We sell sewer inspection systems: a cable reel, a control desk and the machine at the far end. Drainage contractors use them to film buried pipes that nobody can enter. We need that machine: a wheeled, tethered pipe inspection crawler with a camera and its own light.

Pipe sizes change during a day's work, and a picture is only useful for measuring when the camera sits on the pipe's centre line. The operator sets this from the desk. He must also be able to stop at a joint or a side inlet and look at it square on, anywhere round the wall. Crews lower the crawler into the manhole on a rope. If it loses power in the pipe, they drag it out backwards. It works in sewage, grit and standing water. The chassis should later accept smaller wheels for smaller pipes.

Our cable brings 48 V and a data pair and ends in an M28 x 1.5 coupling nut. Some customers add a probe beside the lights.

We expect 150 a year. They will be built by a small machining firm that has no money for moulds or casting patterns. One fitter assembles each crawler with hand tools.

| Need | Target or limit |
|---|---|
| Pipes in which the camera can be centred | 450 to 800 mm |
| View | from straight ahead to square on the wall, all round |
| Speed on the level | at least 28 m/min |
| Sustained pull on the cable, wet concrete | at least 100 N |
| Added probe, raised and lowered with the camera | 1 kg |
| Pull when dragged out | 890 N |
| Width | at most 280 mm |
| Length, camera lowered | at most 800 mm |
| Mass | at most 27 kg |
| Protection | IP68, 10 m of water |
| Supply | 48 V, 260 W continuous |

## Design

**How high the camera must go**

A wheeled machine does not stand on the bottom of a round pipe. Its tyres rest on the curve at both sides. I start with 230 x 70 tyres at a track of 184, which gives 254 over the tyres. In a 450 pipe the tyre's shoulder touches about 114 from the middle, so the pipe's centre lies 200 above the level of the tyre bottoms. In an 800 pipe it lies about 388 above. The camera must cover at least those heights.

A telescopic mast is too tall when closed. A single swinging arm tips the camera as it rises and needs another drive to level it. A parallelogram keeps the head level by itself, so I take that. The front lower pivot is 153 above the floor and the camera axis ends 6.5 below the link's front pin. With 318 links between 5 and 65 degrees, the axis runs from 153 + 28 - 6.5 = 174 to 153 + 288 - 6.5 = 435. Links of 250 would stop at 373 and miss the 800 pipe. Links of 400 would bring the lowered length to about 797, right at the limit. With 318 it is 715.

**Two motors in a narrow hull**

The tyres leave 114 between their inner faces and the links need room there too, so the hull is 97 wide. Each side has its own drive, so the crawler steers by speed difference. A pull of 100 N asks 100 / 2 x 0.115 = 5.8 N m of each side. An 80 W planetary motor of 6.5 N m, behind a 2:1 bevel pair and with 14% lost, gives 11 N m at 44 rpm.

The wheel gears leave 52 clear between them. Two 42 mm motors abreast need 84, so they lie in line, facing each other, each 2 off the middle. Stock motors of this torque are too long for that. These are short units made to order, a supply risk that remains until a maker confirms 6.5 N m in a length of 111.

The motor turns a middle axle, and spur gears carry the torque to both wheel axles, 144 away. One large idler would need gears of 72 pitch diameter, and the bay is only 50 high. A chain would need a tensioner. Four steps of 36 fit: module 1.5, 24 teeth, three idlers, and both wheels of a side turn the same way. If one wheel jams at the peak of 17 N m, the tooth force is 17 / 0.018 = 944 N. That is about 206 MPa at the root (944 / (9 x 1.5 x 0.34)), and C45 yields at about 305. Flank pressure isn't worked out yet; it may call for hardened gears. An idler's bearing sees twice that force, 1.9 kN, which is over the static rating of an 8 x 24 ball bearing, about 1.4 to 1.7 kN. The peak must therefore come down to 12.6 N m (1,400 / 2 x 0.018) or the bearing must grow, and the idlers' life is to be tested.

The middle axle passes through the hull wall and ends in a flat and an M6 thread. That is where the later small wheels get their drive. The wheel set isn't in the model yet, so its fit is still to be shown.

**Lifting without a hole for a screw**

A lead screw pushing the links would need a long moving seal in the deck. A cross shaft needs only two lip seals, so the upper links sit on squares at its ends. Lowered, the light block and head (about 2.7 kg), the probe and half the links ask about 13 N m. Two 100 N gas springs, acting 22 from the shaft, give back 4.4. The motor and a 26:1 worm give 20. The worm's lead angle is 5 degrees, so it holds without a brake while its friction exceeds 0.09 (tan 5). Shaking can lower that: if it creeps in a test, the motor needs a brake. A tolerance ring in the wheel slips at 25 N m, before a blow on the head breaks a tooth. If both links share that torque, the waist of each upper link sees about 70 MPa (7.9 N m on 14 x 3.5).

The links are 5 mm 304, laser-cut. The upper ones are recessed 1.5 where they pass the front tyres. The gas spring's screw head stands there, 1.8 from the tyre; without the recess it would be 0.3. Polyurethane buffers stop the lift one degree past each end.

**Looking at the wall**

Pan about a vertical axis plus tilt can point anywhere, but to follow a joint round the wall both must move at once, and at the crown the pan has to swing half a turn. With endless roll about the pipe's axis and 90 degrees of tilt either way, roll alone follows the joint. Roll uses a 12 mm gearmotor and a 30:1 worm, with a slip ring inside a hollow spindle. For tilt there is no room for a worm, so a 1000:1 gearmotor lies across the fork and drives a thin gear train in the left cheek. The barrel weighs about 0.4 kg; even 20 off its axis that is 0.08 N m, against 0.4 available. The rest goes to seal drag, still to be measured. A greased clutch slips at 0.65 N m, which puts about 0.17 on a gearbox rated 0.18. That margin is thin, so the clutch is set against a torque gauge. Wear or cold grease can use up these 6%, so the gearbox needs more reserve, which stays open. I allow for a 100 N side knock on the head; the stress in spindle and links has yet to be calculated.

Three rows of lamps sit on the light block. A ring of LEDs round the lens lights whatever the tilted camera faces, and a steel wall and a brim keep that light out of the camera's window.

**Keeping water out**

Eleven rotating seals in grit will not stay perfect. I fill the housings with nitrogen at 1 bar, which balances 10 m of water, and pressure sensors report a loss. In air the filling pushes on the cover with 341 x 77 x 0.1 = 2.6 kN, or 165 N on each of sixteen M4 screws. Ten of the lip seals sit behind a metal lip that holds them against the filling and keeps grit off; the roll seal is held by a circlip. Shafts under seals are hardened and ground 420 stainless.

**Making 150 a year**

Without moulds, the hull, cover, light block, fork and barrel are milled from 6061. All aluminium that meets the water is anodised 20 microns thick and sealed, with bearing seats, pin holes and threads plugged meanwhile. In hull and cover the internal corners are mostly 6.5 radius, so one cutter clears their deep pockets. Hubs, caps and pins are turned 303, links and bail are laser-cut 304, and the rim halves are spun steel, painted. Bearings, tyres, worm wheels, bevel gears, camera and converter are bought.

**Cables and a dead crawler**

The 48 V goes to a converter under the rear of the cover, which makes 24 V for the main board under the deck. One lead leaves the deck through a gland and enters the tail housing of the light block, with slack for the lift. Motor leads lie in loops on a sheet guard over the gears, so the cover lifts 150 with everything plugged in.

Dragged at 1 m/s, the wheels turn at 83 rpm, nearly twice their driven speed, and the motors generate. A relay opens one lead of each motor when power or link is lost, so they turn idle. The tow eye is a stainless M8 rated 140 kg, in a blind thread in a thickened wall.

**Assembly and service**

Idlers go into the hull first, then middle axles, wheel cartridges, motors and guard. The cover is built upside down with the lift drive and the main board, plugged in and closed. Head and light block are built as one unit and hung on the links; wheels come last. Whether hand tools will do depends on the press forces of bearings and idler pins, which I must still work out. With the tail housing and the head board off, the slip ring comes out and is unplugged, the roll drive follows, and the head unscrews at its collar with a hook spanner.

**Check**

- Centring, 450 to 800: met; the lift covers about 410 to 890.
- View: met, with endless roll and 90 degrees of tilt each way.
- Speed: met, 32 m/min on the flat and about 30 in a 450 pipe, where the tyres run on their shoulders.
- Pull: the drives give 2 x 11 / 0.115 = 191 N. Grip limits it to about 118 N at a friction of 0.5. To be tested.
- Probe of 1 kg: met; the lift carries it even at the lowest position, 13 N m against 20. Its bracket is screwed to the top of the light block, between the front and rear lamps, on four M4 threads 12 x 40 apart. They are blind, 8 deep, and leave 3 of metal to the lamps' rooms, so the block stays tight. Probes differ, so each bracket is drilled to this pattern.
- Dragging out, 890 N: met by the eye's 1,370 N. The drag of the idle gearheads is to be tested.
- Width 254 and length 715: met.
- Mass: estimated at 24 kg; to be weighed. The rope goes to a hinged bail on the front deck, so the crawler hangs nose up. A break would drop up to 28 kg (the 27 allowed and the probe) into a manhole where someone may stand, so bail, pins, lugs and their screws are sized for the fourfold load usual in lifting gear, 4 x 28 x 9.81 = 1,099 N, or 550 a side. A bail 6 thick with its eye open towards the arms would bend there like a beam 65 long: 1,099 x 65 / 4 = 17.9 N m on 6 x 6, or 496 MPa, and 304 yields at about 210. The bail is therefore 8 thick, and a solid neck 17.5 wide closes the eye. The neck sees 44 MPa and the ring of the eye about 125 (5.1 N m on 8 x 6, and a sixth more for its curve). The lug holds each pin about 2.6 from the arm. That is 550 x 2.6 = 1.4 N m, which would put 540 MPa on a pin of 3 and puts 117 on the pins of 5. The lugs see about 100 MPa. Each of their M4 screws sees up to 550 N, half of it from the lug's tilt, and yields at 3.9 kN. A jerk in the rope is to be tested.
- IP68 at 10 m: to be tested. The cheek seals are the weak spot, since the filling slightly lifts each cheek's nose.
- Supply: driving at full load takes 24 x (8.4 + 1.1) + 4 = 232 W, or about 252 W through a converter of 92%. With the lift moving at the same time it would be 265 W, 5 too many, so the main board then holds each drive motor to 4 A instead of 4.2: 24 x (8 + 0.5 + 1.1) + 4 = 234 W, or 255 W through the converter. The drives still give 191 x 4 / 4.2 = 182 N. The 92% is assumed: it is to be measured, and under about 90% the current limit must fall. At full load only 102 W leave as pull (191 x 0.535); the rest heats the closed housings, whose temperature must be worked out.
- Coupling M28 x 1.5: met by the socket's thread; the buyer must still give the plug's pin layout.

design.py (build123d, millimetres) builds the pieces and their assembly, and ends with product, the parts list, where each made piece names the folder of its shop programs. Its other words: bodies: what moves as one, the first standing still; joins: how the copies of a body hold; joints: a tree, each at 0 in the pose drawn; stops: copies that meet at the end of a range; loops: pins that close a linkage; couples: gears, screws, belts and cables; rolls: how it runs on the floor; springs: their two ends; cables: drawn only; order: each copy with the way it comes from, and how far; show: about six seconds of the product at work; along: threaded on before the wire is fixed; carries: the load of its use; yearly: how many are made in a year; spec: the ratings, loads, sizes and flows of such a product; drives: what moves each axis; tools: tool points with their payload. Part 1 of 4:

FILE: design.py
"""Tethered pipe inspection crawler: two geared wheel drives, a parallelogram lift, a light block and a pan-and-rotate camera head."""
import functools
import math
from collections import namedtuple

from build123d import *

LEFT, RIGHT = -1, 1  # the nose points to -x
SIDES = (LEFT, RIGHT)
UP, DOWN, AFT, FORE = (0, 0, 1), (0, 0, -1), (1, 0, 0), (-1, 0, 0)
LOW, HIGH = (Align.CENTER, Align.CENTER, Align.MIN), (Align.CENTER, Align.CENTER, Align.MAX)
PITCH = {1.6: 0.35, 2: 0.4, 2.5: 0.45, 3: 0.5, 4: 0.7, 5: 0.8, 6: 1, 8: 1.25}
CLEAR = {1.6: 1.8, 2: 2.4, 2.5: 2.9, 3: 3.4, 4: 4.5, 5: 5.5, 6: 6.6}
COUNTERBORE = {2: 4.5, 2.5: 5.3}  # for the cap screws of the camera head
LEAD = 0.5  # lead-in of bores and shaft ends
SLIP, PRESS, K6 = 0.04, 0.04, 0.01  # off and on a shaft's diameter
J7, R7 = 0.01, 0.03  # off the seat of a ball bearing's outer ring, and of a drawn cup in aluminium
N7 = 0.02  # off the seat of an outer ring that turns under its load; such a bearing has C3 clearance
SHIM, SHIM_PLAY = 0.3, 0.05  # behind the bearings of middle axles and lift shaft; each is picked at assembly to leave that play
S6 = 0.03  # on a small pin that is pressed into aluminium
CORD, GROOVE_W, GROOVE_H = 1.5, 2, 1.15  # O-ring cord and its groove
GASKET, SQUEEZED = 1, 0.8  # flat gaskets, as cut and as clamped
SEAL_LIP, LIP_GAP = 1.2, 0.6  # the lip outside each shaft seal, which holds it against the filling and keeps grit off it, and its play on the shaft

# ---- Wheels. Stations along an axle are distances from the crawler's middle plane.
TYRE_D, TYRE_W, TREAD_PITCHES, TREAD_DEEP = 230, 70, 18, 2.5
AXLE_Z, WHEELBASE, TRACK = TYRE_D / 2, 288, 184
WHEEL_X, WHEEL_Y = (-WHEELBASE / 2, WHEELBASE / 2), TRACK / 2
RIM_D, BEAD_D, RIM_HALF, RIM_T, RIM_BORE, RIM_PCD = 115, 100, 24, 2, 40, 61  # 4 inch split rim
VALVE_AT, VALVE_LEAN = (45, 4.8), 39  # where the stem passes the rim's shoulder, and its angle to the axle
HUB_Y, HUB_D, HUB_FLANGE_D, HUB_FLANGE_T, CAP_T, CAP_PCD = 73, 46, 74, 7, 3, 27

# ---- Body, about the middle axle
BODY_W, NOSE_X, POST_X, TAIL_X = 97, -176, -182, 186
SIDE_Y, POST_Y, JOINT_Z = BODY_W / 2, 25, 27
BELLY_Z, BILGE, CHIN = -35, 8, 22  # underside and its chamfers
BAY_X, BAY_Y, FLOOR_Z, CORNER = 168, 36, -23, 6.5  # gear and motor bay
TOW_X, TOW_Z, FILL_Y, REAR_EYE_Y = 163, 4, -24, 22  # inside of the wall behind the tow eye; the eye, the fill valve and the rear-view camera
WELL_X, WELL_Z, PEDESTAL_X, PEDESTAL_Y, PEDESTAL_Z = 16, -28, 13, 8, 14
DECK_CORD, DECK_GROOVE_W, DECK_GROOVE_H, DECK_GROOVE_OFF = 2, 2.7, 1.5, 2.7
DECK_SCREWS = [(x, s * 44) for x in (-172, -115, -75, -35, 9, 78, 115, 176) for s in SIDES]

# ---- Wheel drives
GEAR_M, GEAR_TEETH, GEAR_Y, GEAR_W, GEAR_HUB, GEAR_HUB_D = 1.5, 24, 26, 9, 3, 25
GEAR_STEP = GEAR_M * GEAR_TEETH
TRAIN = range(-4, 5)  # places of a side's gears, nose to tail
IDLERS = [k for k in TRAIN if k % 4]
AXLE_D, AXLE_END, COLLAR_D, BEARING_Y, HOUSING_SEAT_Y, AXLE_SEAL_D = 15, 23.6, 19, 38, 64, 24
END_FLOAT = 0.3  # of a wheel axle's bearings between the shoulders of body and housing
OUTER_BEARING_Y, MIDDLE_BEARING_Y = HOUSING_SEAT_Y - END_FLOAT - 9, BEARING_Y - SHIM - SHIM_PLAY
KEY_W, KEYWAY_W, KEY_SHAFT, KEY_HUB = 5, 5.07, 3, 2.3  # DIN 6885, the hub's keyway D10
GEAR_KEY, HUB_KEY, MIDDLE_KEY = (32, 12), (82.5, 16), (22.3, 25)  # middle and length
GEAR_KEYSEAT = (30, 21)
SPIGOT_D, HOUSING_D, HOUSING_END, HOUSING_FLANGE_D, HOUSING_FLANGE_T, HOUSING_PCD = 38, 38, 72.5, 54, 5, 46
MIDDLE_END, AXLE_CAP_D, AXLE_CAP_T, AXLE_CAP_PCD = 62, 43, 8, 35
PIN_D, JOURNAL_D, PIN_HEAD_D, PIN_HEAD_T = 10, 8, 14, 1.5
IDLER_SEAT, IDLER_LIP = 24, 1  # for a 628
BEVEL_M, BEVEL_TEETH, BEVEL_FACE, PINION_HUB, PINION_END = 1.5, (16, 32), 8, 16, 37
MOTOR_OFF, MOTOR_X, MOTOR_D, MOTOR_PCD, MOTOR_BOSS, MOTOR_L = 2, 41, 42, 35, 22, 111
BRACKET_T, BRACKET_TOE, BRACKET_SEAT, BRACKET_TOP, BRACKET_SCREW = 6, 25, -24, 19.5, (29.5, 17.3)
BOSS_X, NEEDLE_BOSS = 26, 27  # an HK1612 in the bracket carries the pinion's hub
GUARD_X, GUARD_Y, GUARD_T, GUARD_CUT, GUARD_POST_Y = 138, 35.5, 1, (20.5, 11), 18  # keeps the leads off the gears; cut away round the lift drive

# ---- Deck cover and tail, about the middle axle
FLANGE_Z, DECK_Z, DECK_Y, DECK_X = 35, 71, 36, -175
RIB_X, RIB_Y, RIB_Z, RIB_END, RIB_BLEND = -37, 14, 96, 26, 3
HUMP_X, SLOPE_X, HUMP_END, HUMP_Y, HUMP_Z, HUMP_SLOPE = 21, 38, 169, 39, 89, 6.5
GLAND_Z, EDGE = 83, 1.5
ROOM_Y, LEDGE_Z, CEILING_Z, REAR_CEILING_Z = 30, 47, 59, 63  # inside of the cover
PLATE_T, SOCKET_X, SOCKET_Z, SOCKET_D, SOCKET_H, SOCKET_BORE, ARM_W = 13, 213, 56, 28, 25, 21, 44
NUT_PITCH, NUT_THREAD_L = 1.5, 12  # M28 x 1.5 on the socket, for the nut of the tether's plug
TETHER_Z, PLATE_SCREWS = 45, [(s * 34, z) for s in SIDES for z in (42, 63)]
BOARD_L, BOARD_W, BOARD_X, BOARD_T, STANDOFF = 124, 56, -98, 1.6, 6
BOARD_HOLES = [(u, s * 23) for u in (-57, 8, 57) for s in SIDES]
MAIN_PLUGS = {"supply": (49, -13), "lift": (-6, 21), "lead": (49, 13), "modem": (30, 21), "right": (29, -20), "left": (-29, -20),
              "angle": (-32, 10), "rear camera": (17.5, 22)}
BRIDGES, LAND_W, PAD_T, PAD_GAP = [(s * 29, -5) for s in SIDES], 18, 2, 1.6  # the wheels' bridges give their heat through gap pads to lands of the cover
BRICK_AT, BRICK_HOLES = (124, 9), [(-23.6, -13.1), (23.6, 13.1)]  # quarter brick
MODEM_AT, MODEM_HOLES = (124, -20), [(-24, 0), (24, 0)]
BAIL_AT, BAIL_T, BAIL_W, BAIL_ARM, BAIL_EYE, BAIL_EYE_D = (-112, 86), 8, 7, 56, 84, 35
BAIL_PIN = (5, 12)  # diameter and length; bail, pins and lugs carry four times the crawler's weight
LUG_Y, LUG_T, LUG_FOOT, LUG_SCREW = 25, 7.5, 4, 11
ARBOR_D, ARBOR_L = 5.5, 9  # on each lug, for a spring that lays the bail back on the rib, clear of the lowered lift
COIL_WIRE, COIL_D, COIL_PITCH, COIL_TURNS, COIL_PRELOAD = 0.8, 7, 0.85, 9, 20  # 7 N mm each at rest, 66 with the bail folded forward
COIL_LEAN, COIL_HOOK, HOOK_R = 40, 8, 2  # slope of the leg that stands on the deck; where the other lies on the bail, and its bends
HOOK_HOLE, HOOK_TAIL = 2.5, 5  # the hook's end turns down into a hole of the bail's arm, which keeps the coil on its arbor

# ---- Lift
LINK_L, LIFT_ANGLE, LIFT_RANGE = 318, 55, (5, 65)
FOOT_AT, PIVOT_STEP = (25, 38), (24, 22)
SHAFT_AT = (FOOT_AT[0] + PIVOT_STEP[0], FOOT_AT[1] + PIVOT_STEP[1])
LINK_Y, LINK_T, LOWER_W, UPPER_W, WAIST_W, WAIST, RECESS = 49.5, 5, 18, 22, 14, (76, 250), 1.5
SQUARE, PIVOT_D, BUSH_D, PILOT_L, PLATE_PLAY = 9.5, 8, 10, 1.5, 0.4
SQUARE_PLAY = 0.1  # off the shaft's squares; the end screws clamp the links to its shoulders
SPRING_FOOT, SPRING_EAR, SPRING_Y, SPRING_L, SPRING_STROKE, EYE_T = (0, 45), (241, -7), 42.75, 245, 80, 5
LIFT_CAP_D, LIFT_CAP_T, LIFT_CAP_PCD, LIFT_SPIGOT_D, LIFT_BEARING_Y = 44, 8, 35, 27, 33
HEEL_L, HEEL_W = 58, 12  # the upper links run on past their shaft, behind the rear tyres
STOP_D, STOP_L, BUFFER_D, BUFFER_L, OVERRUN = 6, 14, 14, 6, 1  # buffers on pins stop the lift that many degrees past its range
REST_LEVER, HEEL_LEVER, REST_W = 176, 52, 14  # when the clutch slips, each takes 85 N under a lower link or 300 N at a heel
MAGNET, LIFT_MAGNET_Y = (17, 22, 3), 6  # bore, outside and width of the rings from which lift and roll read their angles
SENSOR_SCREWS = [(SHAFT_AT[0] + s * 5, 41) for s in SIDES]
Worm = namedtuple("Worm", "m d teeth width length")
LIFT_SET, ROLL_SET = Worm(1.5, 17, 26, 12, 24), Worm(0.8, 10, 30, 7, 12)  # single start, self-locking
CLUTCH_SEAT, CLUTCH_BORE, CLUTCH_COLLAR, CLUTCH_WASHER = 20, 22, 26, 2.5  # a tolerance ring in the lift wheel slips at 25 N m
LIFT_WHEEL_D, WORM_SHIM = 43.2, 0.3  # over the horns of the wheel's throat; sets the end float of the worm's bearings
WORM_Y, WORM_BEARINGS, CRADLE_X, CRADLE_Y, CRADLE_R = -14, (24, 70), (22, 79), 10, 14
CRADLE_SCREWS, MOTOR_PLATE_T, PLATE_BOLTS, LIFT_MOTOR_PCD = [(29, 4), (67, 4)], 3, [(18, 4), (18, 11)], 22
CRADLE_DOWELS, DOWEL_D, DOWEL_L = [(26, -3), (75, -3)], 4, 12

# ---- Light block, about the roll axis in its front face
BLOCK_L, BLOCK_Y, FRONT_PIVOT, STUD_FOOT, BLOCK_EDGE = 42, 28, (8.5, 6.5), 12, (2.5, 23)
REAR_PIVOT = (FRONT_PIVOT[0] + PIVOT_STEP[0], FRONT_PIVOT[1] + PIVOT_STEP[1])
POD_Z, POD_H, LAMP_PITCH, LOW_POD_L, BLEND = 47, 32, 23.5, 27, 5.5
BEZEL_T, WINDOW_D, GLASS_D, GLASS_T, LAMP_ROOM, LAMP_DEEP = 8, 17.5, 19, 2, 19, 10
BEZEL_SCREWS = [(a * (LAMP_PITCH + 9), b * 9) for a in SIDES for b in SIDES]
LAMP_SCREWS, LAMP_WIRES = [(s * LAMP_PITCH / 2, 4) for s in SIDES], [(s * LAMP_PITCH / 2, -4.5) for s in SIDES]
PROBE_SCREWS = [(BLOCK_L / 2 + s * 6, t * 20) for s in SIDES for t in SIDES]  # blind threads in the top, for the bracket of an added probe
CAVITY_X, CAVITY_Y, CAVITY_Z = 13.7, 24, (-54, 20)
TAIL_T, TAIL_END, TAIL_Y, TAIL_Z, GABLE_X, GABLE_Z, GABLE_Y, TAIL_BLEND = 8, 109, 25, (-19, 10), 81, 27, 6, 3
GABLE_BEVEL, GABLE_LEAN = 7, 30  # height and angle of the facet at the front of its ridge
TAIL_SCREWS = [(s * y, z) for s in SIDES for y, z in ((20, 24.5), (18, -58.5))]
LEAD_X, VALVE_X = 92, 70
ROLL_X, ROLL_EARS, ROLL_PLATE, ROLL_SCREWS = 21, (-16, -12, 13.5, 17.5), (29, 33), [(-17, 13), (0, -26)]
ROLL_POST_D, ROLL_PILOT, EAR_RELIEF = 8, 1.5, 0.3
HEAD_BOARD_X, HEAD_BOARD_HOLES, RING_SCREWS = 37, [(-16, -8), (15, 9), (14, -32)], [(0, -9.5), (0, 9.5)]
HEAD_PLUGS = {"lead": (-12, 0), "ring": (1, -9), "upper lamps": (-12, 14), "lower lamps": (-12, -45), "motor": (4, -45)}
COLLAR_OD, COLLAR_L, COLLAR_THREAD, COLLAR_RINGS = 48, 39, 32, (-30, -19)
ROLL_BEARINGS, SPINDLE_D, SPINDLE_END, ROLL_CLIP_X, SPANNER_X = (-27.5, 2), 17, 28, -37.5, -24.5
SPINDLE_BORE, GRIP_D, GRIP_X = 13, 9.6, (-3, 5)
VENT_W, VENT_TO = 3, 6.3
PLUG_D, PLUG_NOSE, HEAD_SOCKET_X = 9, (7.4, 9), (-24, -10)  # the head's lead is plugged to the slip ring in the open, and follows it in
ROLL_HUB_D, ROLL_WHEEL_D, ROLL_CLUTCH = 22, 26.8, (18.5, 6)  # bore and width of a tolerance ring in the roll wheel's hub, which slips at 1.3 N m
EAR_BUSH = (4.5, 3)

# ---- Camera head, about the tilt axis
HEAD_X, FORK_END, FORK_Y, ARM_Y, CHEEK_T = -117, 59, 30, 21, 7
NOSE_R, KINK_X, CHEEK_Z, HOUSING_R, SWING_R, BROW = 18, 28, 25, 33, 37, 11
TROUGH_R, BACK_EDGE = 6, 3  # between the arms and on the barrel's back
CHEEK_SCREWS = [(x, s * 21.5) for x in (36, 55) for s in SIDES]
FORK_RIBS, BARREL_RIBS = [40 + 4 * k for k in range(5)], [-15 + 4.8 * k for k in range(8)]
BARREL_D, BARREL_FRONT, FLAT_X, LENS_X, DISC_D, DISC_T, BOSS_D = 52, -30, -23, -39, 36, 2, 18
NECK_D, FLANGE_D, FORK_BORE, FLANGE_PCD = 26, 60, 50, 55.4
TILT_M, TILT_TEETH, TILT_SHIFTS, TILT_W, TILT_Y, TILT_MOTOR_Y = 0.5, (53, 62, 13), (0.3, -0.3, 0.3), 3.3, 30.6, 21
DISC_X = TILT_M * (TILT_TEETH[0] + TILT_TEETH[1]) / 2
PINION_X = DISC_X + TILT_M * (TILT_TEETH[1] + TILT_TEETH[2]) / 2
LENS_SCREWS_PCD, LENS_STEP, PORT_THREAD, PORT_PITCH, RING_SEAT = 46.5, (44, 0.5), 26, 0.5, (28, 40)  # the lens lamp's glass lies in a seat of its own, round the camera's port
POST_D, PINION_JOURNAL, PINION_BUSH, FORK_VENT = 9, 5, (13, 5), (42.5, 7.5)  # diameter and depth of the bush's seat; a hole to the left cheek
TILT_JOURNAL, TILT_WEB, PLATE_FLATS, CLUTCH_PLATE = 7, 1, 5.8, (12.5, 0.8)
DISC_SPRING = (4.2, 12, 0.6, 0.13)  # bore, outside, thickness and fitted cone
TILT_ROOM, TRUNNION_D, WIRE_BORE, TRUNNION_FLAT, TRUNNION_SCREW_Y = 4.3, 8, 4.2, 3.5, 16.3
TILT_LIP, TILT_SEAL, TILT_BEARING_W = 1, (14, 4), 4  # in each arm of the fork, from the wet side
CAMERA_ROOM, CAMERA_BODY, CAMERA_SCREW, LENS_PILOT, LENS_RING = (28, 30), (22, 28, 43), 16.3, (37, 5), 39


# ---- Shared features

Bore = namedtuple("Bore", "at out d deep kind pitch seat sink", defaults=("drill", 0, None, 0))
"""A hole from the point at, against the direction out. kind: drill, fit (reamed or bored), dowel (blind and reamed), tap or tap through; seat: a counterbore's diameter and depth; sink: a countersink's diameter."""


def tap(at, out, d, deep, pitch=None, through=False):
    return Bore(at, out, d, deep, "tap through" if through else "tap", pitch or PITCH[d])


def fit(at, out, d, deep, lead=LEAD):
    return Bore(at, out, d, deep, "fit", sink=d + 2 * lead)


def dowel_hole(at, out, d, deep):
    return Bore(at, out, d, deep, "dowel", sink=d + 0.6)


def ring_of(pcd, count, first=0):
    return [(pcd / 2 * math.cos(a), pcd / 2 * math.sin(a)) for a in (math.radians(first + 360 * k / count) for k in range(count))]


def bores(holes):
    """Cuts the holes in the part that is being built. A blind thread has two pitches of core hole under it."""
    tools = []
    for h in holes:
        down = Plane(h.at, z_dir=-Vector(h.out))
        steps = [(h.d / 2, h.deep)]
        if h.kind == "tap":
            steps += [((h.d - h.pitch) / 2, h.deep), ((h.d - h.pitch) / 2, h.deep + 2 * h.pitch)]
        if h.kind == "dowel":
            steps += [(h.d / 2 - 0.1, h.deep), (h.d / 2 - 0.1, h.deep + 0.6)]
        mouth = [(h.seat[0] / 2, 0), (h.seat[0] / 2, h.seat[1]), (h.d / 2, h.seat[1])] if h.seat else [(h.sink / 2, 0), (h.d / 2, (h.sink - h.d) / 2)] if h.sink else [(h.d / 2, 0)]
        points = [(0, 0), *mouth, *steps, (0, steps[-1][1])]
        half = Face(Wire.make_polygon([down.from_local_coords((r, 0, z)) for r, z in points]))
        tools.append(Solid.revolve(half, 360, Axis(down.origin, down.z_dir)))
    add(tools, mode=Mode.SUBTRACT)


def corners(points):
    """Diameter and length pairs as radius and length; a third number is a chamfer at that corner."""
    out = []
    for before, p, after in zip([points[-1], *points], points, [*points[1:], points[0]]):
        here = Vector(p[0] / 2, p[1])
        out += [here + (Vector(q[0] / 2, q[1]) - here).normalized() * p[2] for q in (before, after)] if len(p) > 2 else [here]
    return [(v.X, v.Y) for v in out]


def half_section(points):
    """The sketch that is revolved about z."""
    with BuildSketch(Plane.XZ) as sketch:
        with BuildLine():
            Polyline(*corners(points), close=True)
        make_face()
    return sketch.sketch


def groove(d, z, floor, width):
    """The four corners of a groove in a turned outline, from z on."""
    return [(d, z), (floor, z), (floor, z + width), (d, z + width)]


def block(x, y, z, mode=Mode.ADD):
    with Locations((sum(x) / 2, sum(y) / 2, sum(z) / 2)):
        Box(abs(x[1] - x[0]), abs(y[1] - y[0]), abs(z[1] - z[0]), mode=mode)


def patch(plane, u, v, r):
    """A rounded rectangle between the limits u and v."""
    with BuildSketch(plane) as sketch:
        with Locations((sum(u) / 2, sum(v) / 2)):
            RectangleRounded(abs(u[1] - u[0]), abs(v[1] - v[0]), r)
    return sketch.sketch


def stopped_chamfer(plane, a, b, size):
    """What a chamfer mill takes off the edge from a to b on that face; the metal lies to the left."""
    a, b = Vector(*a), Vector(*b)
    off = (b - a).normalized().cross(Vector(UP))
    with BuildSketch(plane) as sketch:
        SlotCenterPoint((a + b) / 2 + off, a + off, 2 * (size + 1))
    extrude(sketch.sketch, size + 0.5, -plane.z_dir, taper=45, mode=Mode.SUBTRACT)


def mirrored(plane, half):
    """An outline that is the same on both sides of its x axis; a third number is a radius at that corner."""
    points = [*half, *[(x, -y, *r) for x, y, *r in half[::-1]]]
    with BuildSketch(plane) as sketch:
        Polygon(*[p[:2] for p in points], align=None)
        for x, y, r in (p for p in points if len(p) > 2):
            fillet(sketch.vertices().sort_by_distance((x, y, 0))[0], r)
    return sketch.sketch


def level(z):
    return Plane.XY.offset(z)


def station(x):
    """Sketches on it run along y and z, and extrude aft."""
    return Plane.YZ.offset(x)


def flank(y):
    """Sketches on it run along x and z, and extrude toward -y."""
    return Plane.XZ.offset(-y)


def belt(circles, plane=Plane.XY):
    """The outline stretched round circles (x, radius) on one line, the middle ones larger than the outer."""
    lean = [math.asin((a[1] - b[1]) / (b[0] - a[0])) for a, b in zip(circles, circles[1:])]
    edge = [(c[0] + c[1] * math.sin(t), c[1] * math.cos(t)) for t, pair in zip(lean, zip(circles, circles[1:])) for c in pair]
    with BuildSketch(plane) as sketch:
        Polygon(*[(x, -y) for x, y in edge], *edge[::-1], align=None)
        for x, r in circles:
            with Locations((x, 0)):
                Circle(r)
    return sketch.sketch


def ring_groove(plane, bore):
    """The face groove for an O-ring of that bore."""
    with BuildSketch(plane) as sketch:
        Circle((bore + CORD + GROOVE_W) / 2)
        Circle((bore + CORD - GROOVE_W) / 2, mode=Mode.SUBTRACT)
    return sketch.sketch


def keyseat(middle, length, d=AXLE_D):
    """The keyway of a shaft along z, on its +x side."""
    with BuildSketch(station(d / 2 - KEY_SHAFT)) as sketch:
        with Locations((0, middle)):
            SlotOverall(length, KEY_W, rotation=90)
    return sketch.sketch


def keyway(z0, z1):
    block((0, AXLE_D / 2 + KEY_HUB), (-KEYWAY_W / 2, KEYWAY_W / 2), (z0, z1), Mode.SUBTRACT)


def flank_angle(radius, m, teeth, backlash, shift=0):
    """Half the angle that a 20 degree involute tooth takes at a radius."""
    pitch, pressure = m * teeth / 2, math.radians(20)
    roll = math.acos(min(pitch * math.cos(pressure) / radius, 1))
    return (math.pi / 2 + 2 * shift * math.tan(pressure)) / teeth - backlash / 2 / pitch + math.tan(pressure) - pressure - math.tan(roll) + roll


def toothed(m, teeth, shift=0):
    """The face of an involute gear with a tooth on +x."""
    middle = m * (teeth / 2 + shift)
    root, tip, step = middle - 1.25 * m, middle + m, 2 * math.pi / teeth
    radii = [root + 0.3 * m, middle - 0.4 * m, middle + 0.3 * m, tip]
    side = [(r, flank_angle(r, m, teeth, backlash(m), shift)) for r in radii]
    side.insert(0, (root, min(side[0][1] + 0.2 * m / root, 0.46 * step)))
    polar = lambda r, a: Vector(r * math.cos(a), r * math.sin(a))
    edges = []
    for k in range(teeth):
        rise, fall = [polar(r, k * step - a) for r, a in side], [polar(r, k * step + a) for r, a in side[::-1]]
        edges += [Edge.make_spline(rise), Edge.make_line(rise[-1], fall[0]), Edge.make_spline(fall), Edge.make_line(fall[-1], polar(root, (k + 1) * step - side[0][1]))]
    return Face(Wire(edges))


def backlash(m):
    return 0.04 + 0.04 * m


def lead_angle(w):
    return math.degrees(math.asin(w.m / w.d))


def worm_lead(w):
    return math.pi * w.m / math.cos(math.radians(lead_angle(w)))


def wheel_d(w):
    return w.m * w.teeth / math.cos(math.radians(lead_angle(w)))


def worm_centres(w):
    return (w.d + wheel_d(w)) / 2


def worm_gap(w):
    """Radius and half width of the worm's groove at its root and past its crest."""
    half = lambda r: worm_lead(w) / 4 + backlash(w.m) / 2 + (r - w.d / 2) * math.tan(math.radians(20))
    return [(r, half(r)) for r in (w.d / 2 - 1.25 * w.m, w.d / 2 + 1.1 * w.m)]


def worm_grooves(w):
    """The right-hand groove, turn by turn; it crosses +x at z = 0."""
    lead, (root, crest) = worm_lead(w), worm_gap(w)
    cut = Face(Wire.make_polygon([(root[0], 0, -root[1]), (crest[0], 0, -crest[1]), (crest[0], 0, crest[1]), (root[0], 0, root[1])]))
    turn = Solid.sweep(cut, Wire([Edge.make_helix(lead, lead, w.d / 2)]), is_frenet=True)
    turns = math.ceil(w.length / 2 / lead + 0.5)
    return [turn.moved(Location((0, 0, k * lead))) for k in range(-turns, turns)]


def throat_gap(w, outside, z):
    """What the worm's thread sweeps out of its wheel at that height; the worm lies on +x."""
    centres, pitch, lead = worm_centres(w), wheel_d(w) / 2, worm_lead(w)
    floor = centres - math.sqrt((w.d / 2 + 1.25 * w.m) ** 2 - z ** 2)

    def flank_point(r, s):
        def reached(a):
            u = centres - r * math.cos(a)
            half = lead / 4 + (w.d / 2 - math.hypot(u, z)) * math.tan(math.radians(20))
            return s * a + (half - s * (r * math.sin(a) - lead * math.atan2(z, u) / math.tau)) / pitch
        a = s * max(reached(k / 30 * math.acos(floor / r)) for k in range(-30, 31))
        return Vector(r * math.cos(a), r * math.sin(a), z)

    left, right = ([flank_point(floor + k * (outside / 2 + 0.3 - floor), s) for k in (0, 0.1, 0.3, 0.65, 1)] for s in SIDES)
    return Wire([Edge.make_spline(left), Edge.make_line(left[-1], right[-1]), Edge.make_spline(right[::-1]), Edge.make_line(right[0], left[0])])


def throated_rim(w, outside, runs_out=False):
    """A worm wheel's rim about z = 0, with a tooth on +x; it bears on the worm along a line. runs_out: on the +z side the gaps go straight on, and the worm slides in from there."""
    twist = math.degrees(math.tan(math.radians(lead_angle(w))) / (wheel_d(w) / 2))
    section = lambda z: throat_gap(w, outside, 0).moved(Location((0, 0, z), (0, 0, twist * z))) if runs_out and z > 0 else throat_gap(w, outside, z)
    gap = Solid.make_loft([section(k * (w.width / 2 + 0.2)) for k in (-1, -0.5, 0, 0.5, 1)])
    with BuildPart() as rim:
        with BuildSketch(Plane.XZ):
            Rectangle(outside / 2, w.width, align=(Align.MIN, Align.CENTER))
            with Locations((worm_centres(w), 0)):
                Circle(w.d / 2 - w.m, mode=Mode.SUBTRACT)
                if runs_out:
                    Rectangle(w.d - 2 * w.m, w.width, align=(Align.CENTER, Align.MIN), mode=Mode.SUBTRACT)
        revolve(axis=Axis.Z)
        add([gap.rotate(Axis.Z, (k + 0.5) * 360 / w.teeth) for k in range(w.teeth)], mode=Mode.SUBTRACT)
    return rim.part


def under_link(pivot, angle, along, half_width):
    """The middle of a buffer that meets the lower edge of a link at that angle, so far from its pivot."""
    at = Vector(*pivot) + Vector(-along, -half_width - BUFFER_D / 2).rotate(Axis.Z, -angle)
    return at.X, at.Y


WORM_Z = SHAFT_AT[1] - worm_centres(LIFT_SET)
LIFT_MID = sum(LIFT_RANGE) / 2
ROLL_Y = worm_centres(ROLL_SET)
HEEL_TAPER = math.degrees(math.asin((UPPER_W - HEEL_W) / 2 / HEEL_L))
REST_AT = under_link(FOOT_AT, LIFT_RANGE[0] - OVERRUN, REST_LEVER, LOWER_W / 2)
HEEL_STOP_AT = under_link(SHAFT_AT, LIFT_RANGE[1] + OVERRUN - HEEL_TAPER, -HEEL_LEVER, UPPER_W / 2)


def stop_hole(at, side):
    return dowel_hole((at[0], side * SIDE_Y, at[1]), (0, side, 0), STOP_D - 0.02, STOP_L - BUFFER_L)


# ---- Body and wheel drives

def plan_outline(z):
    """Body and cover seen from above, with the two posts of the nose."""
    return mirrored(level(z), [(TAIL_X, SIDE_Y - 3), (TAIL_X - 3, SIDE_Y), (POST_X + 6, SIDE_Y), (POST_X, SIDE_Y - 6), (POST_X, POST_Y + 3), (NOSE_X, POST_Y - 3, CORNER)])


def deck_seal_line(grow=0):
    off = DECK_GROOVE_OFF + grow
    return patch(Plane.XY, (-BAY_X - off, BAY_X + off), (-BAY_Y - off, BAY_Y + off), CORNER + off)


PIN_SEAT = SIDE_Y - PIN_HEAD_T
BODY_HOLES = [
    *[tap((x, y, JOINT_Z), UP, 4, 8) for x, y in DECK_SCREWS],
    *[tap((s * BRACKET_SCREW[0], s * MOTOR_OFF + t * BRACKET_SCREW[1], BRACKET_SEAT), UP, 4, 7.1) for s in SIDES for t in SIDES],
    *[hole for s in SIDES for hole in (
        *[fit((x, s * SIDE_Y, 0), (0, s, 0), SPIGOT_D, SIDE_Y - BEARING_Y) for x in WHEEL_X],
        *[Bore((x, s * BEARING_Y, 0), (0, s, 0), 28, BEARING_Y - BAY_Y) for x in WHEEL_X],
        *[tap((x + u, s * SIDE_Y, v), (0, s, 0), 4, 8.1) for x in WHEEL_X for u, v in ring_of(HOUSING_PCD, 4, 45)],
        fit((0, s * SIDE_Y, 0), (0, s, 0), 28 - J7, SIDE_Y - BAY_Y),  # 6902
        fit((0, s * PEDESTAL_Y, 0), (0, s, 0), 19 - J7, 6),  # 6800
        *[tap((u, s * SIDE_Y, v), (0, s, 0), 3, 6) for u, v in ring_of(AXLE_CAP_PCD, 3, 90)],
        *[Bore((k * GEAR_STEP, s * SIDE_Y, 0), (0, s, 0), PIN_HEAD_D + 0.2, PIN_HEAD_T) for k in IDLERS],
        *[fit((k * GEAR_STEP, s * PIN_SEAT, 0), (0, s, 0), PIN_D, PIN_SEAT - BAY_Y, 0.3) for k in IDLERS], stop_hole(HEEL_STOP_AT, s))],
    Bore((0, 2, 0), (0, 1, 0), 16, 4),
    tap((TAIL_X, 0, TOW_Z), AFT, 8, 15),  # tow eye
    tap((TAIL_X, FILL_Y, TOW_Z), AFT, 8, 8, 1), Bore((TAIL_X - 10, FILL_Y, TOW_Z), AFT, 3, 10),  # fill valve
    tap((TAIL_X, REAR_EYE_Y, TOW_Z), AFT, 12, TAIL_X - BAY_X + 2, 1, through=True),  # rear-view camera
]


def make_body():
    with BuildPart() as body:
        extrude(plan_outline(BELLY_Z), JOINT_Z - BELLY_Z, UP)
        for s in SIDES:
            with Locations(Location((0, s * SIDE_Y, BELLY_Z), (45, 0, 0))):
                Box(2 * TAIL_X, BILGE * math.sqrt(2), BILGE * math.sqrt(2), mode=Mode.SUBTRACT)
        with Locations(Location((POST_X, 0, BELLY_Z), (0, 45, 0))):
            Box(CHIN * math.sqrt(2), BODY_W, CHIN * math.sqrt(2), mode=Mode.SUBTRACT)
        bay = [(TOW_X, 8, CORNER), (BAY_X, 18, CORNER), (BAY_X, BAY_Y, CORNER), (-BAY_X, BAY_Y, CORNER)]  # the thicker wall keeps the tow eye's hole blind
        extrude(mirrored(level(FLOOR_Z), bay), JOINT_Z - FLOOR_Z, UP, mode=Mode.SUBTRACT)
        for s in SIDES:
            extrude(patch(level(WELL_Z), (-WELL_X, WELL_X), (s * PEDESTAL_Y, s * GEAR_Y), CORNER), 10, mode=Mode.SUBTRACT)  # for the bevel wheel
            across = (s * MOTOR_OFF - MOTOR_D / 2, s * MOTOR_OFF + MOTOR_D / 2)
            extrude(patch(level(BRACKET_SEAT), (s * (BRACKET_TOE - CORNER), s * (MOTOR_X + 16)), across, CORNER), 5, mode=Mode.SUBTRACT)  # guides the bracket
        extrude(patch(level(FLOOR_Z), (-PEDESTAL_X, PEDESTAL_X), (-PEDESTAL_Y, PEDESTAL_Y), 1), PEDESTAL_Z - FLOOR_Z)
        seal_groove = deck_seal_line(DECK_GROOVE_W / 2).cut(deck_seal_line(-DECK_GROOVE_W / 2))
        extrude(seal_groove.moved(Location((0, 0, JOINT_Z))), DECK_GROOVE_H, DOWN, mode=Mode.SUBTRACT)
        bores(BODY_HOLES)
    return body.part


def spigot(d, z0, z1):
    """A turned pilot from its tip z0 to its shoulder z1, with an O-ring groove in the middle."""
    return [(d - SLIP, z0, 0.3), *groove(d - SLIP, (z0 + z1 - GROOVE_W) / 2, d - 2 * GROOVE_H, GROOVE_W), (d - SLIP, z1)]


HOUSING_HOLES = [Bore((u, v, SIDE_Y + HOUSING_FLANGE_T), UP, CLEAR[4], HOUSING_FLANGE_T) for u, v in ring_of(HOUSING_PCD, 4, 45)]


def seal_seat(d, outside, face):
    """From the outer face inward: the lip, and the corner in which the seal lies."""
    return [(d + LIP_GAP, face, 0.3), (d + LIP_GAP, face - SEAL_LIP), (outside, face - SEAL_LIP)]


def make_axle_housing():
    face = SIDE_Y + HOUSING_FLANGE_T
    with BuildPart() as housing:
        revolve(half_section([(32 - J7, BEARING_Y + 0.2, LEAD), *spigot(SPIGOT_D, BEARING_Y + 0.2, SIDE_Y), (HOUSING_FLANGE_D, SIDE_Y, 0.3), (HOUSING_FLANGE_D, face, LEAD), (HOUSING_D, face),
                              (HOUSING_D, HOUSING_END, 1), *seal_seat(AXLE_D, AXLE_SEAL_D, HOUSING_END), (AXLE_SEAL_D, HOUSING_SEAT_Y, LEAD), (32 - J7, HOUSING_SEAT_Y)]), Axis.Z)
        bores(HOUSING_HOLES)
    return housing.part


CLIP_15 = groove(AXLE_D, GEAR_Y - 1.1, 14.3, 1.1)  # DIN 471
WHEEL_AXLE_HOLES = [tap((0, 0, WHEEL_Y), UP, 6, 11)]


def make_wheel_axle():
    tight = AXLE_D + K6  # under the two 6002
    with BuildPart() as axle:
        revolve(half_section([(0, AXLE_END), (AXLE_D, AXLE_END, 0.3), *CLIP_15, (AXLE_D, BEARING_Y), (tight, BEARING_Y), (tight, BEARING_Y + 9), (COLLAR_D, BEARING_Y + 9, 0.3),
                              (COLLAR_D, OUTER_BEARING_Y, 0.3), (tight, OUTER_BEARING_Y), (tight, OUTER_BEARING_Y + 9), (AXLE_D, OUTER_BEARING_Y + 9), (AXLE_D, WHEEL_Y, 0.8), (0, WHEEL_Y)]), Axis.Z)
        for key in (GEAR_KEYSEAT, HUB_KEY):
            extrude(keyseat(*key), AXLE_D, mode=Mode.SUBTRACT)
        bores(WHEEL_AXLE_HOLES)
    return axle.part


MIDDLE_AXLE_HOLES = [tap((0, 0, MIDDLE_END), UP, 6, 11)]


def make_middle_axle():
    seat = PEDESTAL_Y - 1
    with BuildPart() as axle:
        revolve(half_section([(0, 2), (10 + K6, 2, LEAD), (10 + K6, seat), (12.5, seat), (12.5, seat + 2), (AXLE_D, seat + 2, LEAD), (AXLE_D, GEAR_Y + GEAR_W), (COLLAR_D, GEAR_Y + GEAR_W, 0.3),
                              (COLLAR_D, MIDDLE_BEARING_Y, 0.3), (AXLE_D + K6, MIDDLE_BEARING_Y), (AXLE_D + K6, MIDDLE_END, 0.8), (0, MIDDLE_END)]), Axis.Z)
        extrude(keyseat(*MIDDLE_KEY), AXLE_D, mode=Mode.SUBTRACT)
        block((6, AXLE_D), (-AXLE_D, AXLE_D), (MIDDLE_END - 5, MIDDLE_END), Mode.SUBTRACT)  # drives the small wheel set
        bores(MIDDLE_AXLE_HOLES)
    return axle.part


AXLE_CAP_HOLES = [Bore((u, v, SIDE_Y + AXLE_CAP_T), UP, CLEAR[3], AXLE_CAP_T, seat=(6, 3)) for u, v in ring_of(AXLE_CAP_PCD, 3, 90)]


def make_axle_cap():
    face = SIDE_Y + AXLE_CAP_T
    with BuildPart() as cap:
        revolve(half_section([(AXLE_SEAL_D, BEARING_Y + 7, 0.3), *spigot(28, BEARING_Y + 7, SIDE_Y), (AXLE_CAP_D, SIDE_Y), (AXLE_CAP_D, face, 0.3), *seal_seat(AXLE_D, AXLE_SEAL_D, face)]), Axis.Z)
        bores(AXLE_CAP_HOLES)
    return cap.part


def make_axle_gear():
    with BuildPart() as gear:
        extrude(toothed(GEAR_M, GEAR_TEETH), GEAR_W, UP)
        Cylinder(GEAR_HUB_D / 2, GEAR_W + GEAR_HUB - 0.5, align=LOW)
        Cylinder(COLLAR_D / 2, GEAR_W + GEAR_HUB, align=LOW)  # bears on the inner ring only
        bores([fit((0, 0, 0), DOWN, AXLE_D, GEAR_W + GEAR_HUB)])
        keyway(0, GEAR_W + GEAR_HUB)
    return gear.part


def make_idler():
    with BuildPart() as gear:
        extrude(toothed(GEAR_M, GEAR_TEETH), GEAR_W, UP)
        bores([fit((0, 0, GEAR_W), UP, IDLER_SEAT - N7, GEAR_W - IDLER_LIP, 0.3), Bore((0, 0, 0), DOWN, IDLER_SEAT - 3, IDLER_LIP)])
    return gear.part


IDLER_CLIP_Y, PIN_RING_Y = GEAR_Y - 0.85, PIN_SEAT - 2


def make_idler_pin():
    d, tight, shoulder = JOURNAL_D, PIN_D + PRESS, GEAR_Y + GEAR_W - IDLER_LIP
    with BuildPart() as pin:
        revolve(half_section([(0, AXLE_END), (d, AXLE_END, 0.3), *groove(d, IDLER_CLIP_Y, 6, 0.75), (d, shoulder), (tight, shoulder, 0.3),
                              *groove(tight, PIN_RING_Y - GROOVE_W / 2, PIN_D - 2 * GROOVE_H, GROOVE_W), (tight, PIN_SEAT), (PIN_HEAD_D, PIN_SEAT), (PIN_HEAD_D, SIDE_Y), (0, SIDE_Y)]), Axis.Z)
    return pin.part


BRACKET_FOOT = BRACKET_SEAT + BRACKET_T
BRACKET_HOLES = [
    fit((BOSS_X, 0, 0), FORE, MOTOR_BOSS - R7, MOTOR_X - BOSS_X),  # needle bearing and the motor's pilot, in one bore
    *[Bore((MOTOR_X - BRACKET_T, u, v), FORE, CLEAR[4], BRACKET_T, seat=(7.5, 3)) for u, v in ring_of(MOTOR_PCD, 4, 45)],
    *[Bore((BRACKET_SCREW[0], s * BRACKET_SCREW[1], BRACKET_SEAT), DOWN, CLEAR[4], BRACKET_T) for s in SIDES],
    *[tap((MOTOR_X - BRACKET_T / 2, s * GUARD_POST_Y, BRACKET_TOP), UP, 3, 6.8) for s in SIDES],
]


def make_motor_bracket():
    across = (-MOTOR_D / 2 + 0.05, MOTOR_D / 2 - 0.05)
    with BuildPart() as bracket:
        block((MOTOR_X - BRACKET_T, MOTOR_X), across, (BRACKET_SEAT, BRACKET_TOP))
        block((BRACKET_TOE, MOTOR_X), across, (BRACKET_SEAT, BRACKET_FOOT))
        with BuildSketch(station(BOSS_X)):
            Circle(NEEDLE_BOSS / 2)
        extrude(amount=MOTOR_X - BOSS_X)
        bores(BRACKET_HOLES)
    return bracket.part


GUARD_Z = BRACKET_TOP + STANDOFF
GUARD_POSTS = [(s * (MOTOR_X - BRACKET_T / 2), s * MOTOR_OFF + t * GUARD_POST_Y) for s, t in ((-1, -1), (-1, 1), (1, 1))]


def make_gear_guard():
    with BuildPart() as guard:
        with BuildSketch() as flat:
            Polygon((-GUARD_X, -GUARD_Y), (GUARD_CUT[0], -GUARD_Y), GUARD_CUT, (GUARD_X, GUARD_CUT[1]), (GUARD_X, GUARD_Y), (-GUARD_X, GUARD_Y), align=None)
            fillet(flat.vertices(), 3)
            with Locations(*GUARD_POSTS):
                Circle(CLEAR[3] / 2, mode=Mode.SUBTRACT)
        extrude(amount=GUARD_T)
    return guard.part


# ---- Wheels

HUB_FACE = WHEEL_Y - RIM_T
HUB_HOLES = [
    *[tap((u, v, HUB_FACE), UP, 6, HUB_FLANGE_T, through=True) for u, v in ring_of(RIM_PCD, 4, 45)],
    *[tap((u, v, WHEEL_Y), UP, 4, 7) for u, v in ring_of(CAP_PCD, 3)],
]


def make_hub():
    back = HUB_FACE - HUB_FLANGE_T
    with BuildPart() as hub:
        revolve(half_section([(AXLE_D, HUB_Y, LEAD), (HUB_D, HUB_Y, 1), (HUB_D, back), (HUB_FLANGE_D, back, LEAD), (HUB_FLANGE_D, HUB_FACE, LEAD), (RIM_BORE - 0.3, HUB_FACE),
                              (RIM_BORE - 0.3, WHEEL_Y, 0.3), (AXLE_D, WHEEL_Y)]), Axis.Z)
        keyway(HUB_Y, WHEEL_Y)
        bores(HUB_HOLES)
    return hub.part


HUB_CAP_HOLES = [Bore((u, v, CAP_T), UP, CLEAR[4], CAP_T) for u, v in ring_of(CAP_PCD, 3)]


def make_hub_cap():
    with BuildPart() as cap:
        revolve(half_section([(CLEAR[6], 0), (RIM_BORE - 0.3, 0), (RIM_BORE - 0.3, CAP_T, LEAD), (CLEAR[6], CAP_T)]), Axis.Z)
        bores(HUB_CAP_HOLES)
    return cap.part


def rim_face():
    """The dished side of a rim half, from the bore to the flange's edge."""
    with BuildLine() as line:
        FilletPolyline((RIM_BORE / 2, RIM_T), (38.5, RIM_T), (BEAD_D / 2 - RIM_T - 0.4, 9.3), (BEAD_D / 2 - RIM_T, RIM_HALF + RIM_T), (RIM_D / 2, RIM_HALF + RIM_T), radius=4)
    return Wire(line.edges())


RIM_HOLES = [Bore((u, v, RIM_T), UP, CLEAR[6], RIM_T) for u, v in ring_of(RIM_PCD, 4, 45)]
VALVE_WAY = Vector(-math.sin(math.radians(VALVE_LEAN)), 0, math.cos(math.radians(VALVE_LEAN)))
VALVE_ROOT = Vector(VALVE_AT[0], 0, VALVE_AT[1])
VALVE_HOLE = Bore(tuple(VALVE_ROOT + VALVE_WAY * 4), tuple(VALVE_WAY), 8, 6)


def rim_half(holes):
    dish = rim_face()
    with BuildPart() as rim:
        with BuildSketch(Plane.XZ):
            make_face(dish.offset_2d(RIM_T, side=Side.RIGHT).edges())
        revolve(axis=Axis.Z)
        bores(holes)
    return rim.part


def make_inner_rim():
    return rim_half(RIM_HOLES)


def make_outer_rim():
    return rim_half([*RIM_HOLES, VALVE_HOLE])


# ---- Deck cover and tail

HUMP_LOW = HUMP_Z - (HUMP_END - SLOPE_X) * math.tan(math.radians(HUMP_SLOPE))
FEET_X, FEET_Z = (FOOT_AT[0] - 9, FOOT_AT[0] + 7), FOOT_AT[1] + 7
BRICK_SCREWS = [(BRICK_AT[0] + u, BRICK_AT[1] + v) for u, v in BRICK_HOLES]
MODEM_SCREWS = [(MODEM_AT[0] + u, MODEM_AT[1] + v) for u, v in MODEM_HOLES]
LANDS, LAND_Z = [(BOARD_X + u, -v) for u, v in BRIDGES], CEILING_Z - STANDOFF + PAD_GAP
COVER_HOLES = [
    *[Bore((x, y, JOINT_Z), DOWN, CLEAR[4], FLANGE_Z - JOINT_Z) for x, y in DECK_SCREWS],
    *[tap((BOARD_X + u, v, CEILING_Z), DOWN, 3, 7) for u, v in BOARD_HOLES],
    *[tap((x, y, REAR_CEILING_Z), DOWN, 3, 7) for x, y in BRICK_SCREWS + MODEM_SCREWS],
    *[tap((x, y, LEDGE_Z), DOWN, 5, 12) for x, y in CRADLE_SCREWS], *[dowel_hole((x, y, LEDGE_Z), DOWN, DOWEL_D - 0.02, DOWEL_L / 2) for x, y in CRADLE_DOWELS],
    *[tap((BAIL_AT[0] + t * LUG_SCREW, s * LUG_Y, DECK_Z), UP, 4, 7.2) for s in SIDES for t in SIDES],
    tap((RIB_X, 0, GLAND_Z), FORE, 12, 13, 1.5, through=True),
    Bore((HUMP_END, 0, TETHER_Z), AFT, 7, 6), *[tap((HUMP_END, y, z), AFT, 4, 8.2) for y, z in PLATE_SCREWS],
    *[hole for s in SIDES for hole in (
        Bore((SHAFT_AT[0], s * SIDE_Y, SHAFT_AT[1]), (0, s, 0), LIFT_CAP_D + 1, SIDE_Y - HUMP_Y), fit((SHAFT_AT[0], s * HUMP_Y, SHAFT_AT[1]), (0, s, 0), LIFT_SPIGOT_D, HUMP_Y - ROOM_Y + CORNER),
        *[tap((SHAFT_AT[0] + u, s * HUMP_Y, SHAFT_AT[1] + v), (0, s, 0), 3, 5.8) for u, v in ring_of(LIFT_CAP_PCD, 4, 45 - LIFT_MID)],
        fit((FOOT_AT[0], s * SIDE_Y, FOOT_AT[1]), (0, s, 0), PIVOT_D, PILOT_L + 0.3, 0.3), tap((FOOT_AT[0], s * (SIDE_Y - PILOT_L - 0.3), FOOT_AT[1]), (0, s, 0), 5, 8),
        tap((SPRING_FOOT[0], s * DECK_Y, SPRING_FOOT[1]), (0, s, 0), 4, 7.8), stop_hole(REST_AT, s))],
]


DECK_EDGES = [((DECK_X, -DECK_Y), (HUMP_X - 12, -DECK_Y)), ((HUMP_X - 12, DECK_Y), (DECK_X, DECK_Y)), ((DECK_X, DECK_Y), (DECK_X, -DECK_Y))]


def deck_outline(z):
    return mirrored(level(z), [(HUMP_X, HUMP_Y), (HUMP_X - 6, DECK_Y, CORNER), (DECK_X, DECK_Y, 2)])


def rib_outline(z):
    """The rib, and the front of the hump behind it."""
    return mirrored(level(z), [(RIB_END, SIDE_Y), (HUMP_X, SIDE_Y), (HUMP_X, RIB_Y, CORNER), (RIB_X, RIB_Y, 5)])


def rib_blend():
    """Runs round the foot of the rib and out along the hump."""
    with BuildPart() as blend:
        block((RIB_X - 2 * RIB_BLEND, RIB_END), (-SIDE_Y, SIDE_Y), (DECK_Z - 1, DECK_Z))
        extrude(rib_outline(DECK_Z), 2 * RIB_BLEND, UP)
        fillet(blend.edges().filter_by_position(Axis.Z, DECK_Z, DECK_Z).filter_by_position(Axis.X, RIB_X, HUMP_X).filter_by_position(Axis.Y, -HUMP_Y, HUMP_Y), RIB_BLEND)
        extrude(deck_outline(DECK_Z), RIB_BLEND + 1, UP, mode=Mode.INTERSECT)
    return blend.part

def make_deck_cover():
    x, z = SHAFT_AT
    with BuildPart() as cover:
        extrude(mirrored(level(JOINT_Z), [(HUMP_END, HUMP_Y), (HUMP_X, HUMP_Y), (HUMP_X, RIB_Y, CORNER), (0, RIB_Y)]), HUMP_Z - JOINT_Z, UP)
        with BuildSketch(flank(HUMP_Y)):
            Polygon((SLOPE_X, HUMP_Z), (HUMP_END, HUMP_LOW), (HUMP_END, HUMP_Z), align=None)
        extrude(amount=2 * HUMP_Y, mode=Mode.SUBTRACT)
        extrude(deck_outline(JOINT_Z), DECK_Z - JOINT_Z, UP)
        for a, b in DECK_EDGES:
            stopped_chamfer(level(DECK_Z), a, b, EDGE)
        extrude(patch(level(DECK_Z), (RIB_X, RIB_END), (-RIB_Y, RIB_Y), 5), RIB_Z - DECK_Z)
        chamfer(cover.edges().group_by(Axis.Z)[-1], EDGE)
        add(rib_blend())
        extrude(plan_outline(JOINT_Z), FLANGE_Z - JOINT_Z, UP)
        feet = [(x, HUMP_Y), (FEET_X[1], HUMP_Y, CORNER), (FEET_X[1], SIDE_Y), (FEET_X[0], SIDE_Y), (FEET_X[0], DECK_Y, CORNER), (0, DECK_Y)]  # of the lower links
        fore, aft = (REST_AT[0] + s * REST_W / 2 for s in SIDES)
        rests = [(aft + 8, DECK_Y), (aft, DECK_Y, CORNER), (aft, SIDE_Y), (fore, SIDE_Y), (fore, DECK_Y, CORNER), (fore - 8, DECK_Y)]  # carry the lowered lift
        for lugs in (feet, rests):
            extrude(mirrored(level(JOINT_Z), lugs), FEET_Z - JOINT_Z, UP)
        rooms = [
            ((-BAY_X, SPRING_FOOT[0] - 7), (-ROOM_Y, ROOM_Y), CEILING_Z),  # main board
            ((-30, 30), (-23, 23), LEDGE_Z), ((SPRING_FOOT[0] + 7, HUMP_END - 6), (-ROOM_Y, ROOM_Y), LEDGE_Z),  # cradle
            ((RIB_X + 9, RIB_X + 29), (-8, 8), GLAND_Z + 8),  # lift lead
            ((x - 14, x + 14), (-ROOM_Y, ROOM_Y), z + 14), ((x - 24, x + 24), (WORM_Y - 8, WORM_Y + 8), z + 14), ((x - 19.5, x + 19.5), (WORM_Y - 8, WORM_Y + 8), z + 22.5),  # shaft and wheel
            ((CRADLE_X[1] + 5, HUMP_END - 6), (-ROOM_Y, ROOM_Y), REAR_CEILING_Z)]  # converter
        for u, v, top in rooms:
            extrude(patch(level(JOINT_Z), u, v, CORNER), top - JOINT_Z, mode=Mode.SUBTRACT)
        with BuildSketch(level(LAND_Z)):
            with Locations(*LANDS):
                RectangleRounded(LAND_W, LAND_W, 2)
        extrude(amount=CEILING_Z - LAND_Z)
        bores(COVER_HOLES)
    return cover.part


SOCKET_THREAD, SOCKET_THREAD_L, PLATE_Z = 20, 7, (FLANGE_Z + 0.3, 73.5)
TAIL_PLATE_HOLES = [
    *[Bore((HUMP_END + PLATE_T, y, z), AFT, CLEAR[4], PLATE_T, seat=(7.5, 4)) for y, z in PLATE_SCREWS],
    tap((SOCKET_X, 0, SOCKET_Z), UP, SOCKET_THREAD, SOCKET_THREAD_L + 1.5, 1), Bore((SOCKET_X, 0, SOCKET_Z - 10.5), UP, 18, 5),
    Bore((HUMP_END, 0, TETHER_Z), FORE, 7, SOCKET_X - HUMP_END),
]


def make_tail_plate():
    back = HUMP_END + PLATE_T
    with BuildPart() as plate:
        block((HUMP_END, back), (-HUMP_Y, HUMP_Y), PLATE_Z)  # its top is level
        extrude(mirrored(level(PLATE_Z[0]), [(SOCKET_X, ARM_W / 2), (back, ARM_W / 2, CORNER), (back, HUMP_Y), (HUMP_END, HUMP_Y)]), SOCKET_Z - PLATE_Z[0], UP)
        with Locations((SOCKET_X, 0, PLATE_Z[0])):
            Cylinder(ARM_W / 2, SOCKET_Z - PLATE_Z[0], align=LOW)
        extrude(ring_groove(Plane((SOCKET_X, 0, SOCKET_Z)), 22), -GROOVE_H, mode=Mode.SUBTRACT)
        extrude(ring_groove(Plane((HUMP_END, 0, TETHER_Z), z_dir=AFT), 11), GROOVE_H, mode=Mode.SUBTRACT)
        bores(TAIL_PLATE_HOLES)
    return plate.part


INSERT_Z, NOTCH_D, SOCKET_FLATS, FLATS_Z = (10, 17), 3, 24, (2, 8)


def make_tether_socket():
    with BuildPart() as socket:
        revolve(half_section([(14, -SOCKET_THREAD_L), (SOCKET_THREAD, -SOCKET_THREAD_L, 0.7), *groove(SOCKET_THREAD, -2, SOCKET_THREAD - 1.6, 2)[:3], (SOCKET_D, 0, 0.3), (SOCKET_D, SOCKET_H, 1),
                              (SOCKET_BORE, SOCKET_H, LEAD), (SOCKET_BORE, INSERT_Z[0]), (14, INSERT_Z[0])]), Axis.Z)
        with Locations((SOCKET_BORE / 2, 0, INSERT_Z[0])):
            Cylinder(NOTCH_D / 2, SOCKET_H, align=LOW, mode=Mode.SUBTRACT)  # keys both the insert and the tether's plug
        for s in SIDES:
            block((-SOCKET_D, SOCKET_D), (s * SOCKET_FLATS / 2, s * SOCKET_D), FLATS_Z, Mode.SUBTRACT)  # for a spanner
    return socket.part


HOOK_Y = DECK_Y - BAIL_W / 2
HOOK_HOLES = [Bore((COIL_HOOK, s * HOOK_Y, BAIL_T), UP, HOOK_HOLE, BAIL_T) for s in SIDES]
BAIL_HOLES = [*[Bore((0, s * DECK_Y, BAIL_T / 2), (0, s, 0), BAIL_PIN[0], BAIL_W) for s in SIDES], *HOOK_HOLES]


def make_bail():
    """Lies flat in its own xy plane, its pivots on the y axis."""
    eye, neck = BAIL_EYE_D / 2, BAIL_EYE - 13
    with BuildPart() as bail:
        with BuildSketch() as flat:
            outer = [(-6, DECK_Y), (BAIL_ARM, DECK_Y), (neck, 10)]
            Polygon(*[(x, -y) for x, y in outer], *outer[::-1], align=None)
            with Locations((BAIL_EYE, 0)):
                Circle(eye)
                Circle(eye - BAIL_W + 1, mode=Mode.SUBTRACT)
            inner = [(-7, DECK_Y - BAIL_W), (BAIL_ARM - 10, DECK_Y - BAIL_W), (BAIL_ARM - 1, 16)]  # a solid neck closes the eye
            Polygon(*[(x, -y) for x, y in inner], *inner[::-1], align=None, mode=Mode.SUBTRACT)
            fillet(flat.vertices().filter_by_position(Axis.X, 1, BAIL_ARM), 8)
            fillet(flat.vertices().filter_by_position(Axis.X, neck - 6, neck + 4), 2.5)
        extrude(amount=BAIL_T)
        bores(BAIL_HOLES)
    return bail.part


LUG_H = BAIL_AT[1] - DECK_Z
LUG_HOLES = [Bore((0, -LUG_T / 2 - ARBOR_L, LUG_H), (0, -1, 0), 3.2, LUG_T + ARBOR_L), Bore((0, LUG_T / 2, LUG_H), (0, 1, 0), BAIL_PIN[0] + 0.2, 5.3), *[Bore((s * LUG_SCREW, 0, 0), DOWN, CLEAR[4], LUG_FOOT) for s in SIDES]]


def make_bail_lug():
    with BuildPart() as lug:
        with BuildSketch(flank(LUG_T / 2)):
            Rectangle(2 * LUG_SCREW + 9, LUG_FOOT, align=(Align.CENTER, Align.MIN))
            Rectangle(11, LUG_H, align=(Align.CENTER, Align.MIN))
            with Locations((0, LUG_H)):
                Circle(5.5)
        extrude(amount=LUG_T)
        fillet(lug.edges().filter_by(Axis.Y).filter_by_position(Axis.Z, LUG_FOOT, LUG_FOOT).filter_by_position(Axis.X, -6, 6), 1.6)
        with BuildSketch(flank(-LUG_T / 2)):
            with Locations((0, LUG_H)):
                Circle(ARBOR_D / 2)
        extrude(amount=ARBOR_L)
        bores(LUG_HOLES)
    return lug.part


BAIL_RESTS = [(abs(x - BAIL_AT[0]), z - BAIL_AT[1]) for x, z in ((RIB_X + EDGE, RIB_Z), (DECK_X + EDGE, DECK_Z))]  # on the rib, or folded over the nose
BAIL_ANGLE, BAIL_FOLDED = (math.degrees(math.atan2(rise, run) + math.asin(BAIL_T / 2 / math.hypot(run, rise))) for run, rise in BAIL_RESTS)
HOOK = Vector(COIL_HOOK, (BAIL_T + COIL_WIRE) / 2).rotate(Axis.Z, BAIL_ANGLE)
COIL_FROM, COIL_TO = COIL_LEAN - 90, math.degrees(math.atan2(HOOK.Y, HOOK.X) - math.acos(COIL_D / 2 / HOOK.length)) + 360 * COIL_TURNS
COIL_END = LUG_Y - LUG_T / 2 - COIL_WIRE


def coil_points(side):
    """Foot, both ends of the coil, both bends and the tip of the hook; z runs outward along the bail's pivot."""
    first, last = (Vector(COIL_D / 2, 0, COIL_END - COIL_PITCH * (COIL_TO - a) / 360).rotate(Axis.Z, a) for a in (COIL_FROM, COIL_TO))
    foot = first - Vector(1, 0).rotate(Axis.Z, COIL_LEAN) * (first.Y + LUG_H - COIL_WIRE / 2 * math.cos(math.radians(COIL_LEAN))) / math.sin(math.radians(COIL_LEAN))
    knee = HOOK + (0, 0, HOOK_Y - HOOK_HOLE / 2 + HOOK_R)
    tip = knee - Vector(0, HOOK_TAIL).rotate(Axis.Z, BAIL_ANGLE)
    return [Vector(-side * p.X, p.Y, p.Z) for p in (foot, first, last, HOOK + (0, 0, COIL_END), knee, tip)]


def bail_spring(side):
    """It winds tighter as the bail is raised."""
    foot, first, last, bend, knee, tip = coil_points(side)
    coil = Edge.make_helix(COIL_PITCH, last.Z - first.Z, COIL_D / 2, lefthand=side == RIGHT)
    with BuildLine() as path:
        Line(foot, first)
        add(coil.rotate(Axis.Z, math.degrees(math.atan2(first.Y, first.X))).translate((0, 0, first.Z)))
        FilletPolyline(last, bend, knee, tip, radius=HOOK_R)
    with BuildPart() as spring:
        with BuildSketch(Plane(foot, z_dir=first - foot)):
            Circle(COIL_WIRE / 2)
        sweep(path=path.wire())
    return spring.part


def make_left_bail_spring():
    return bail_spring(LEFT)


def make_right_bail_spring():
    return bail_spring(RIGHT)


# ---- Lift

LINK_OUT = LINK_Y + LINK_T
LOWER_LINK_HOLES = [Bore((x, 0, LINK_T), UP, BUSH_D, LINK_T, "fit") for x in (0, LINK_L)]


def make_lower_link():
    with BuildPart() as link:
        with BuildSketch():
            SlotCenterPoint((LINK_L / 2, 0), (0, 0), LOWER_W)
        extrude(amount=LINK_T)
        bores(LOWER_LINK_HOLES)
    return link.part


def upper_link_holes(side):
    return [Bore((LINK_L, 0, LINK_T), UP, BUSH_D, LINK_T, "fit"), Bore((SPRING_EAR[0], side * SPRING_EAR[1], LINK_T - RECESS), UP, CLEAR[4], LINK_T - RECESS)]
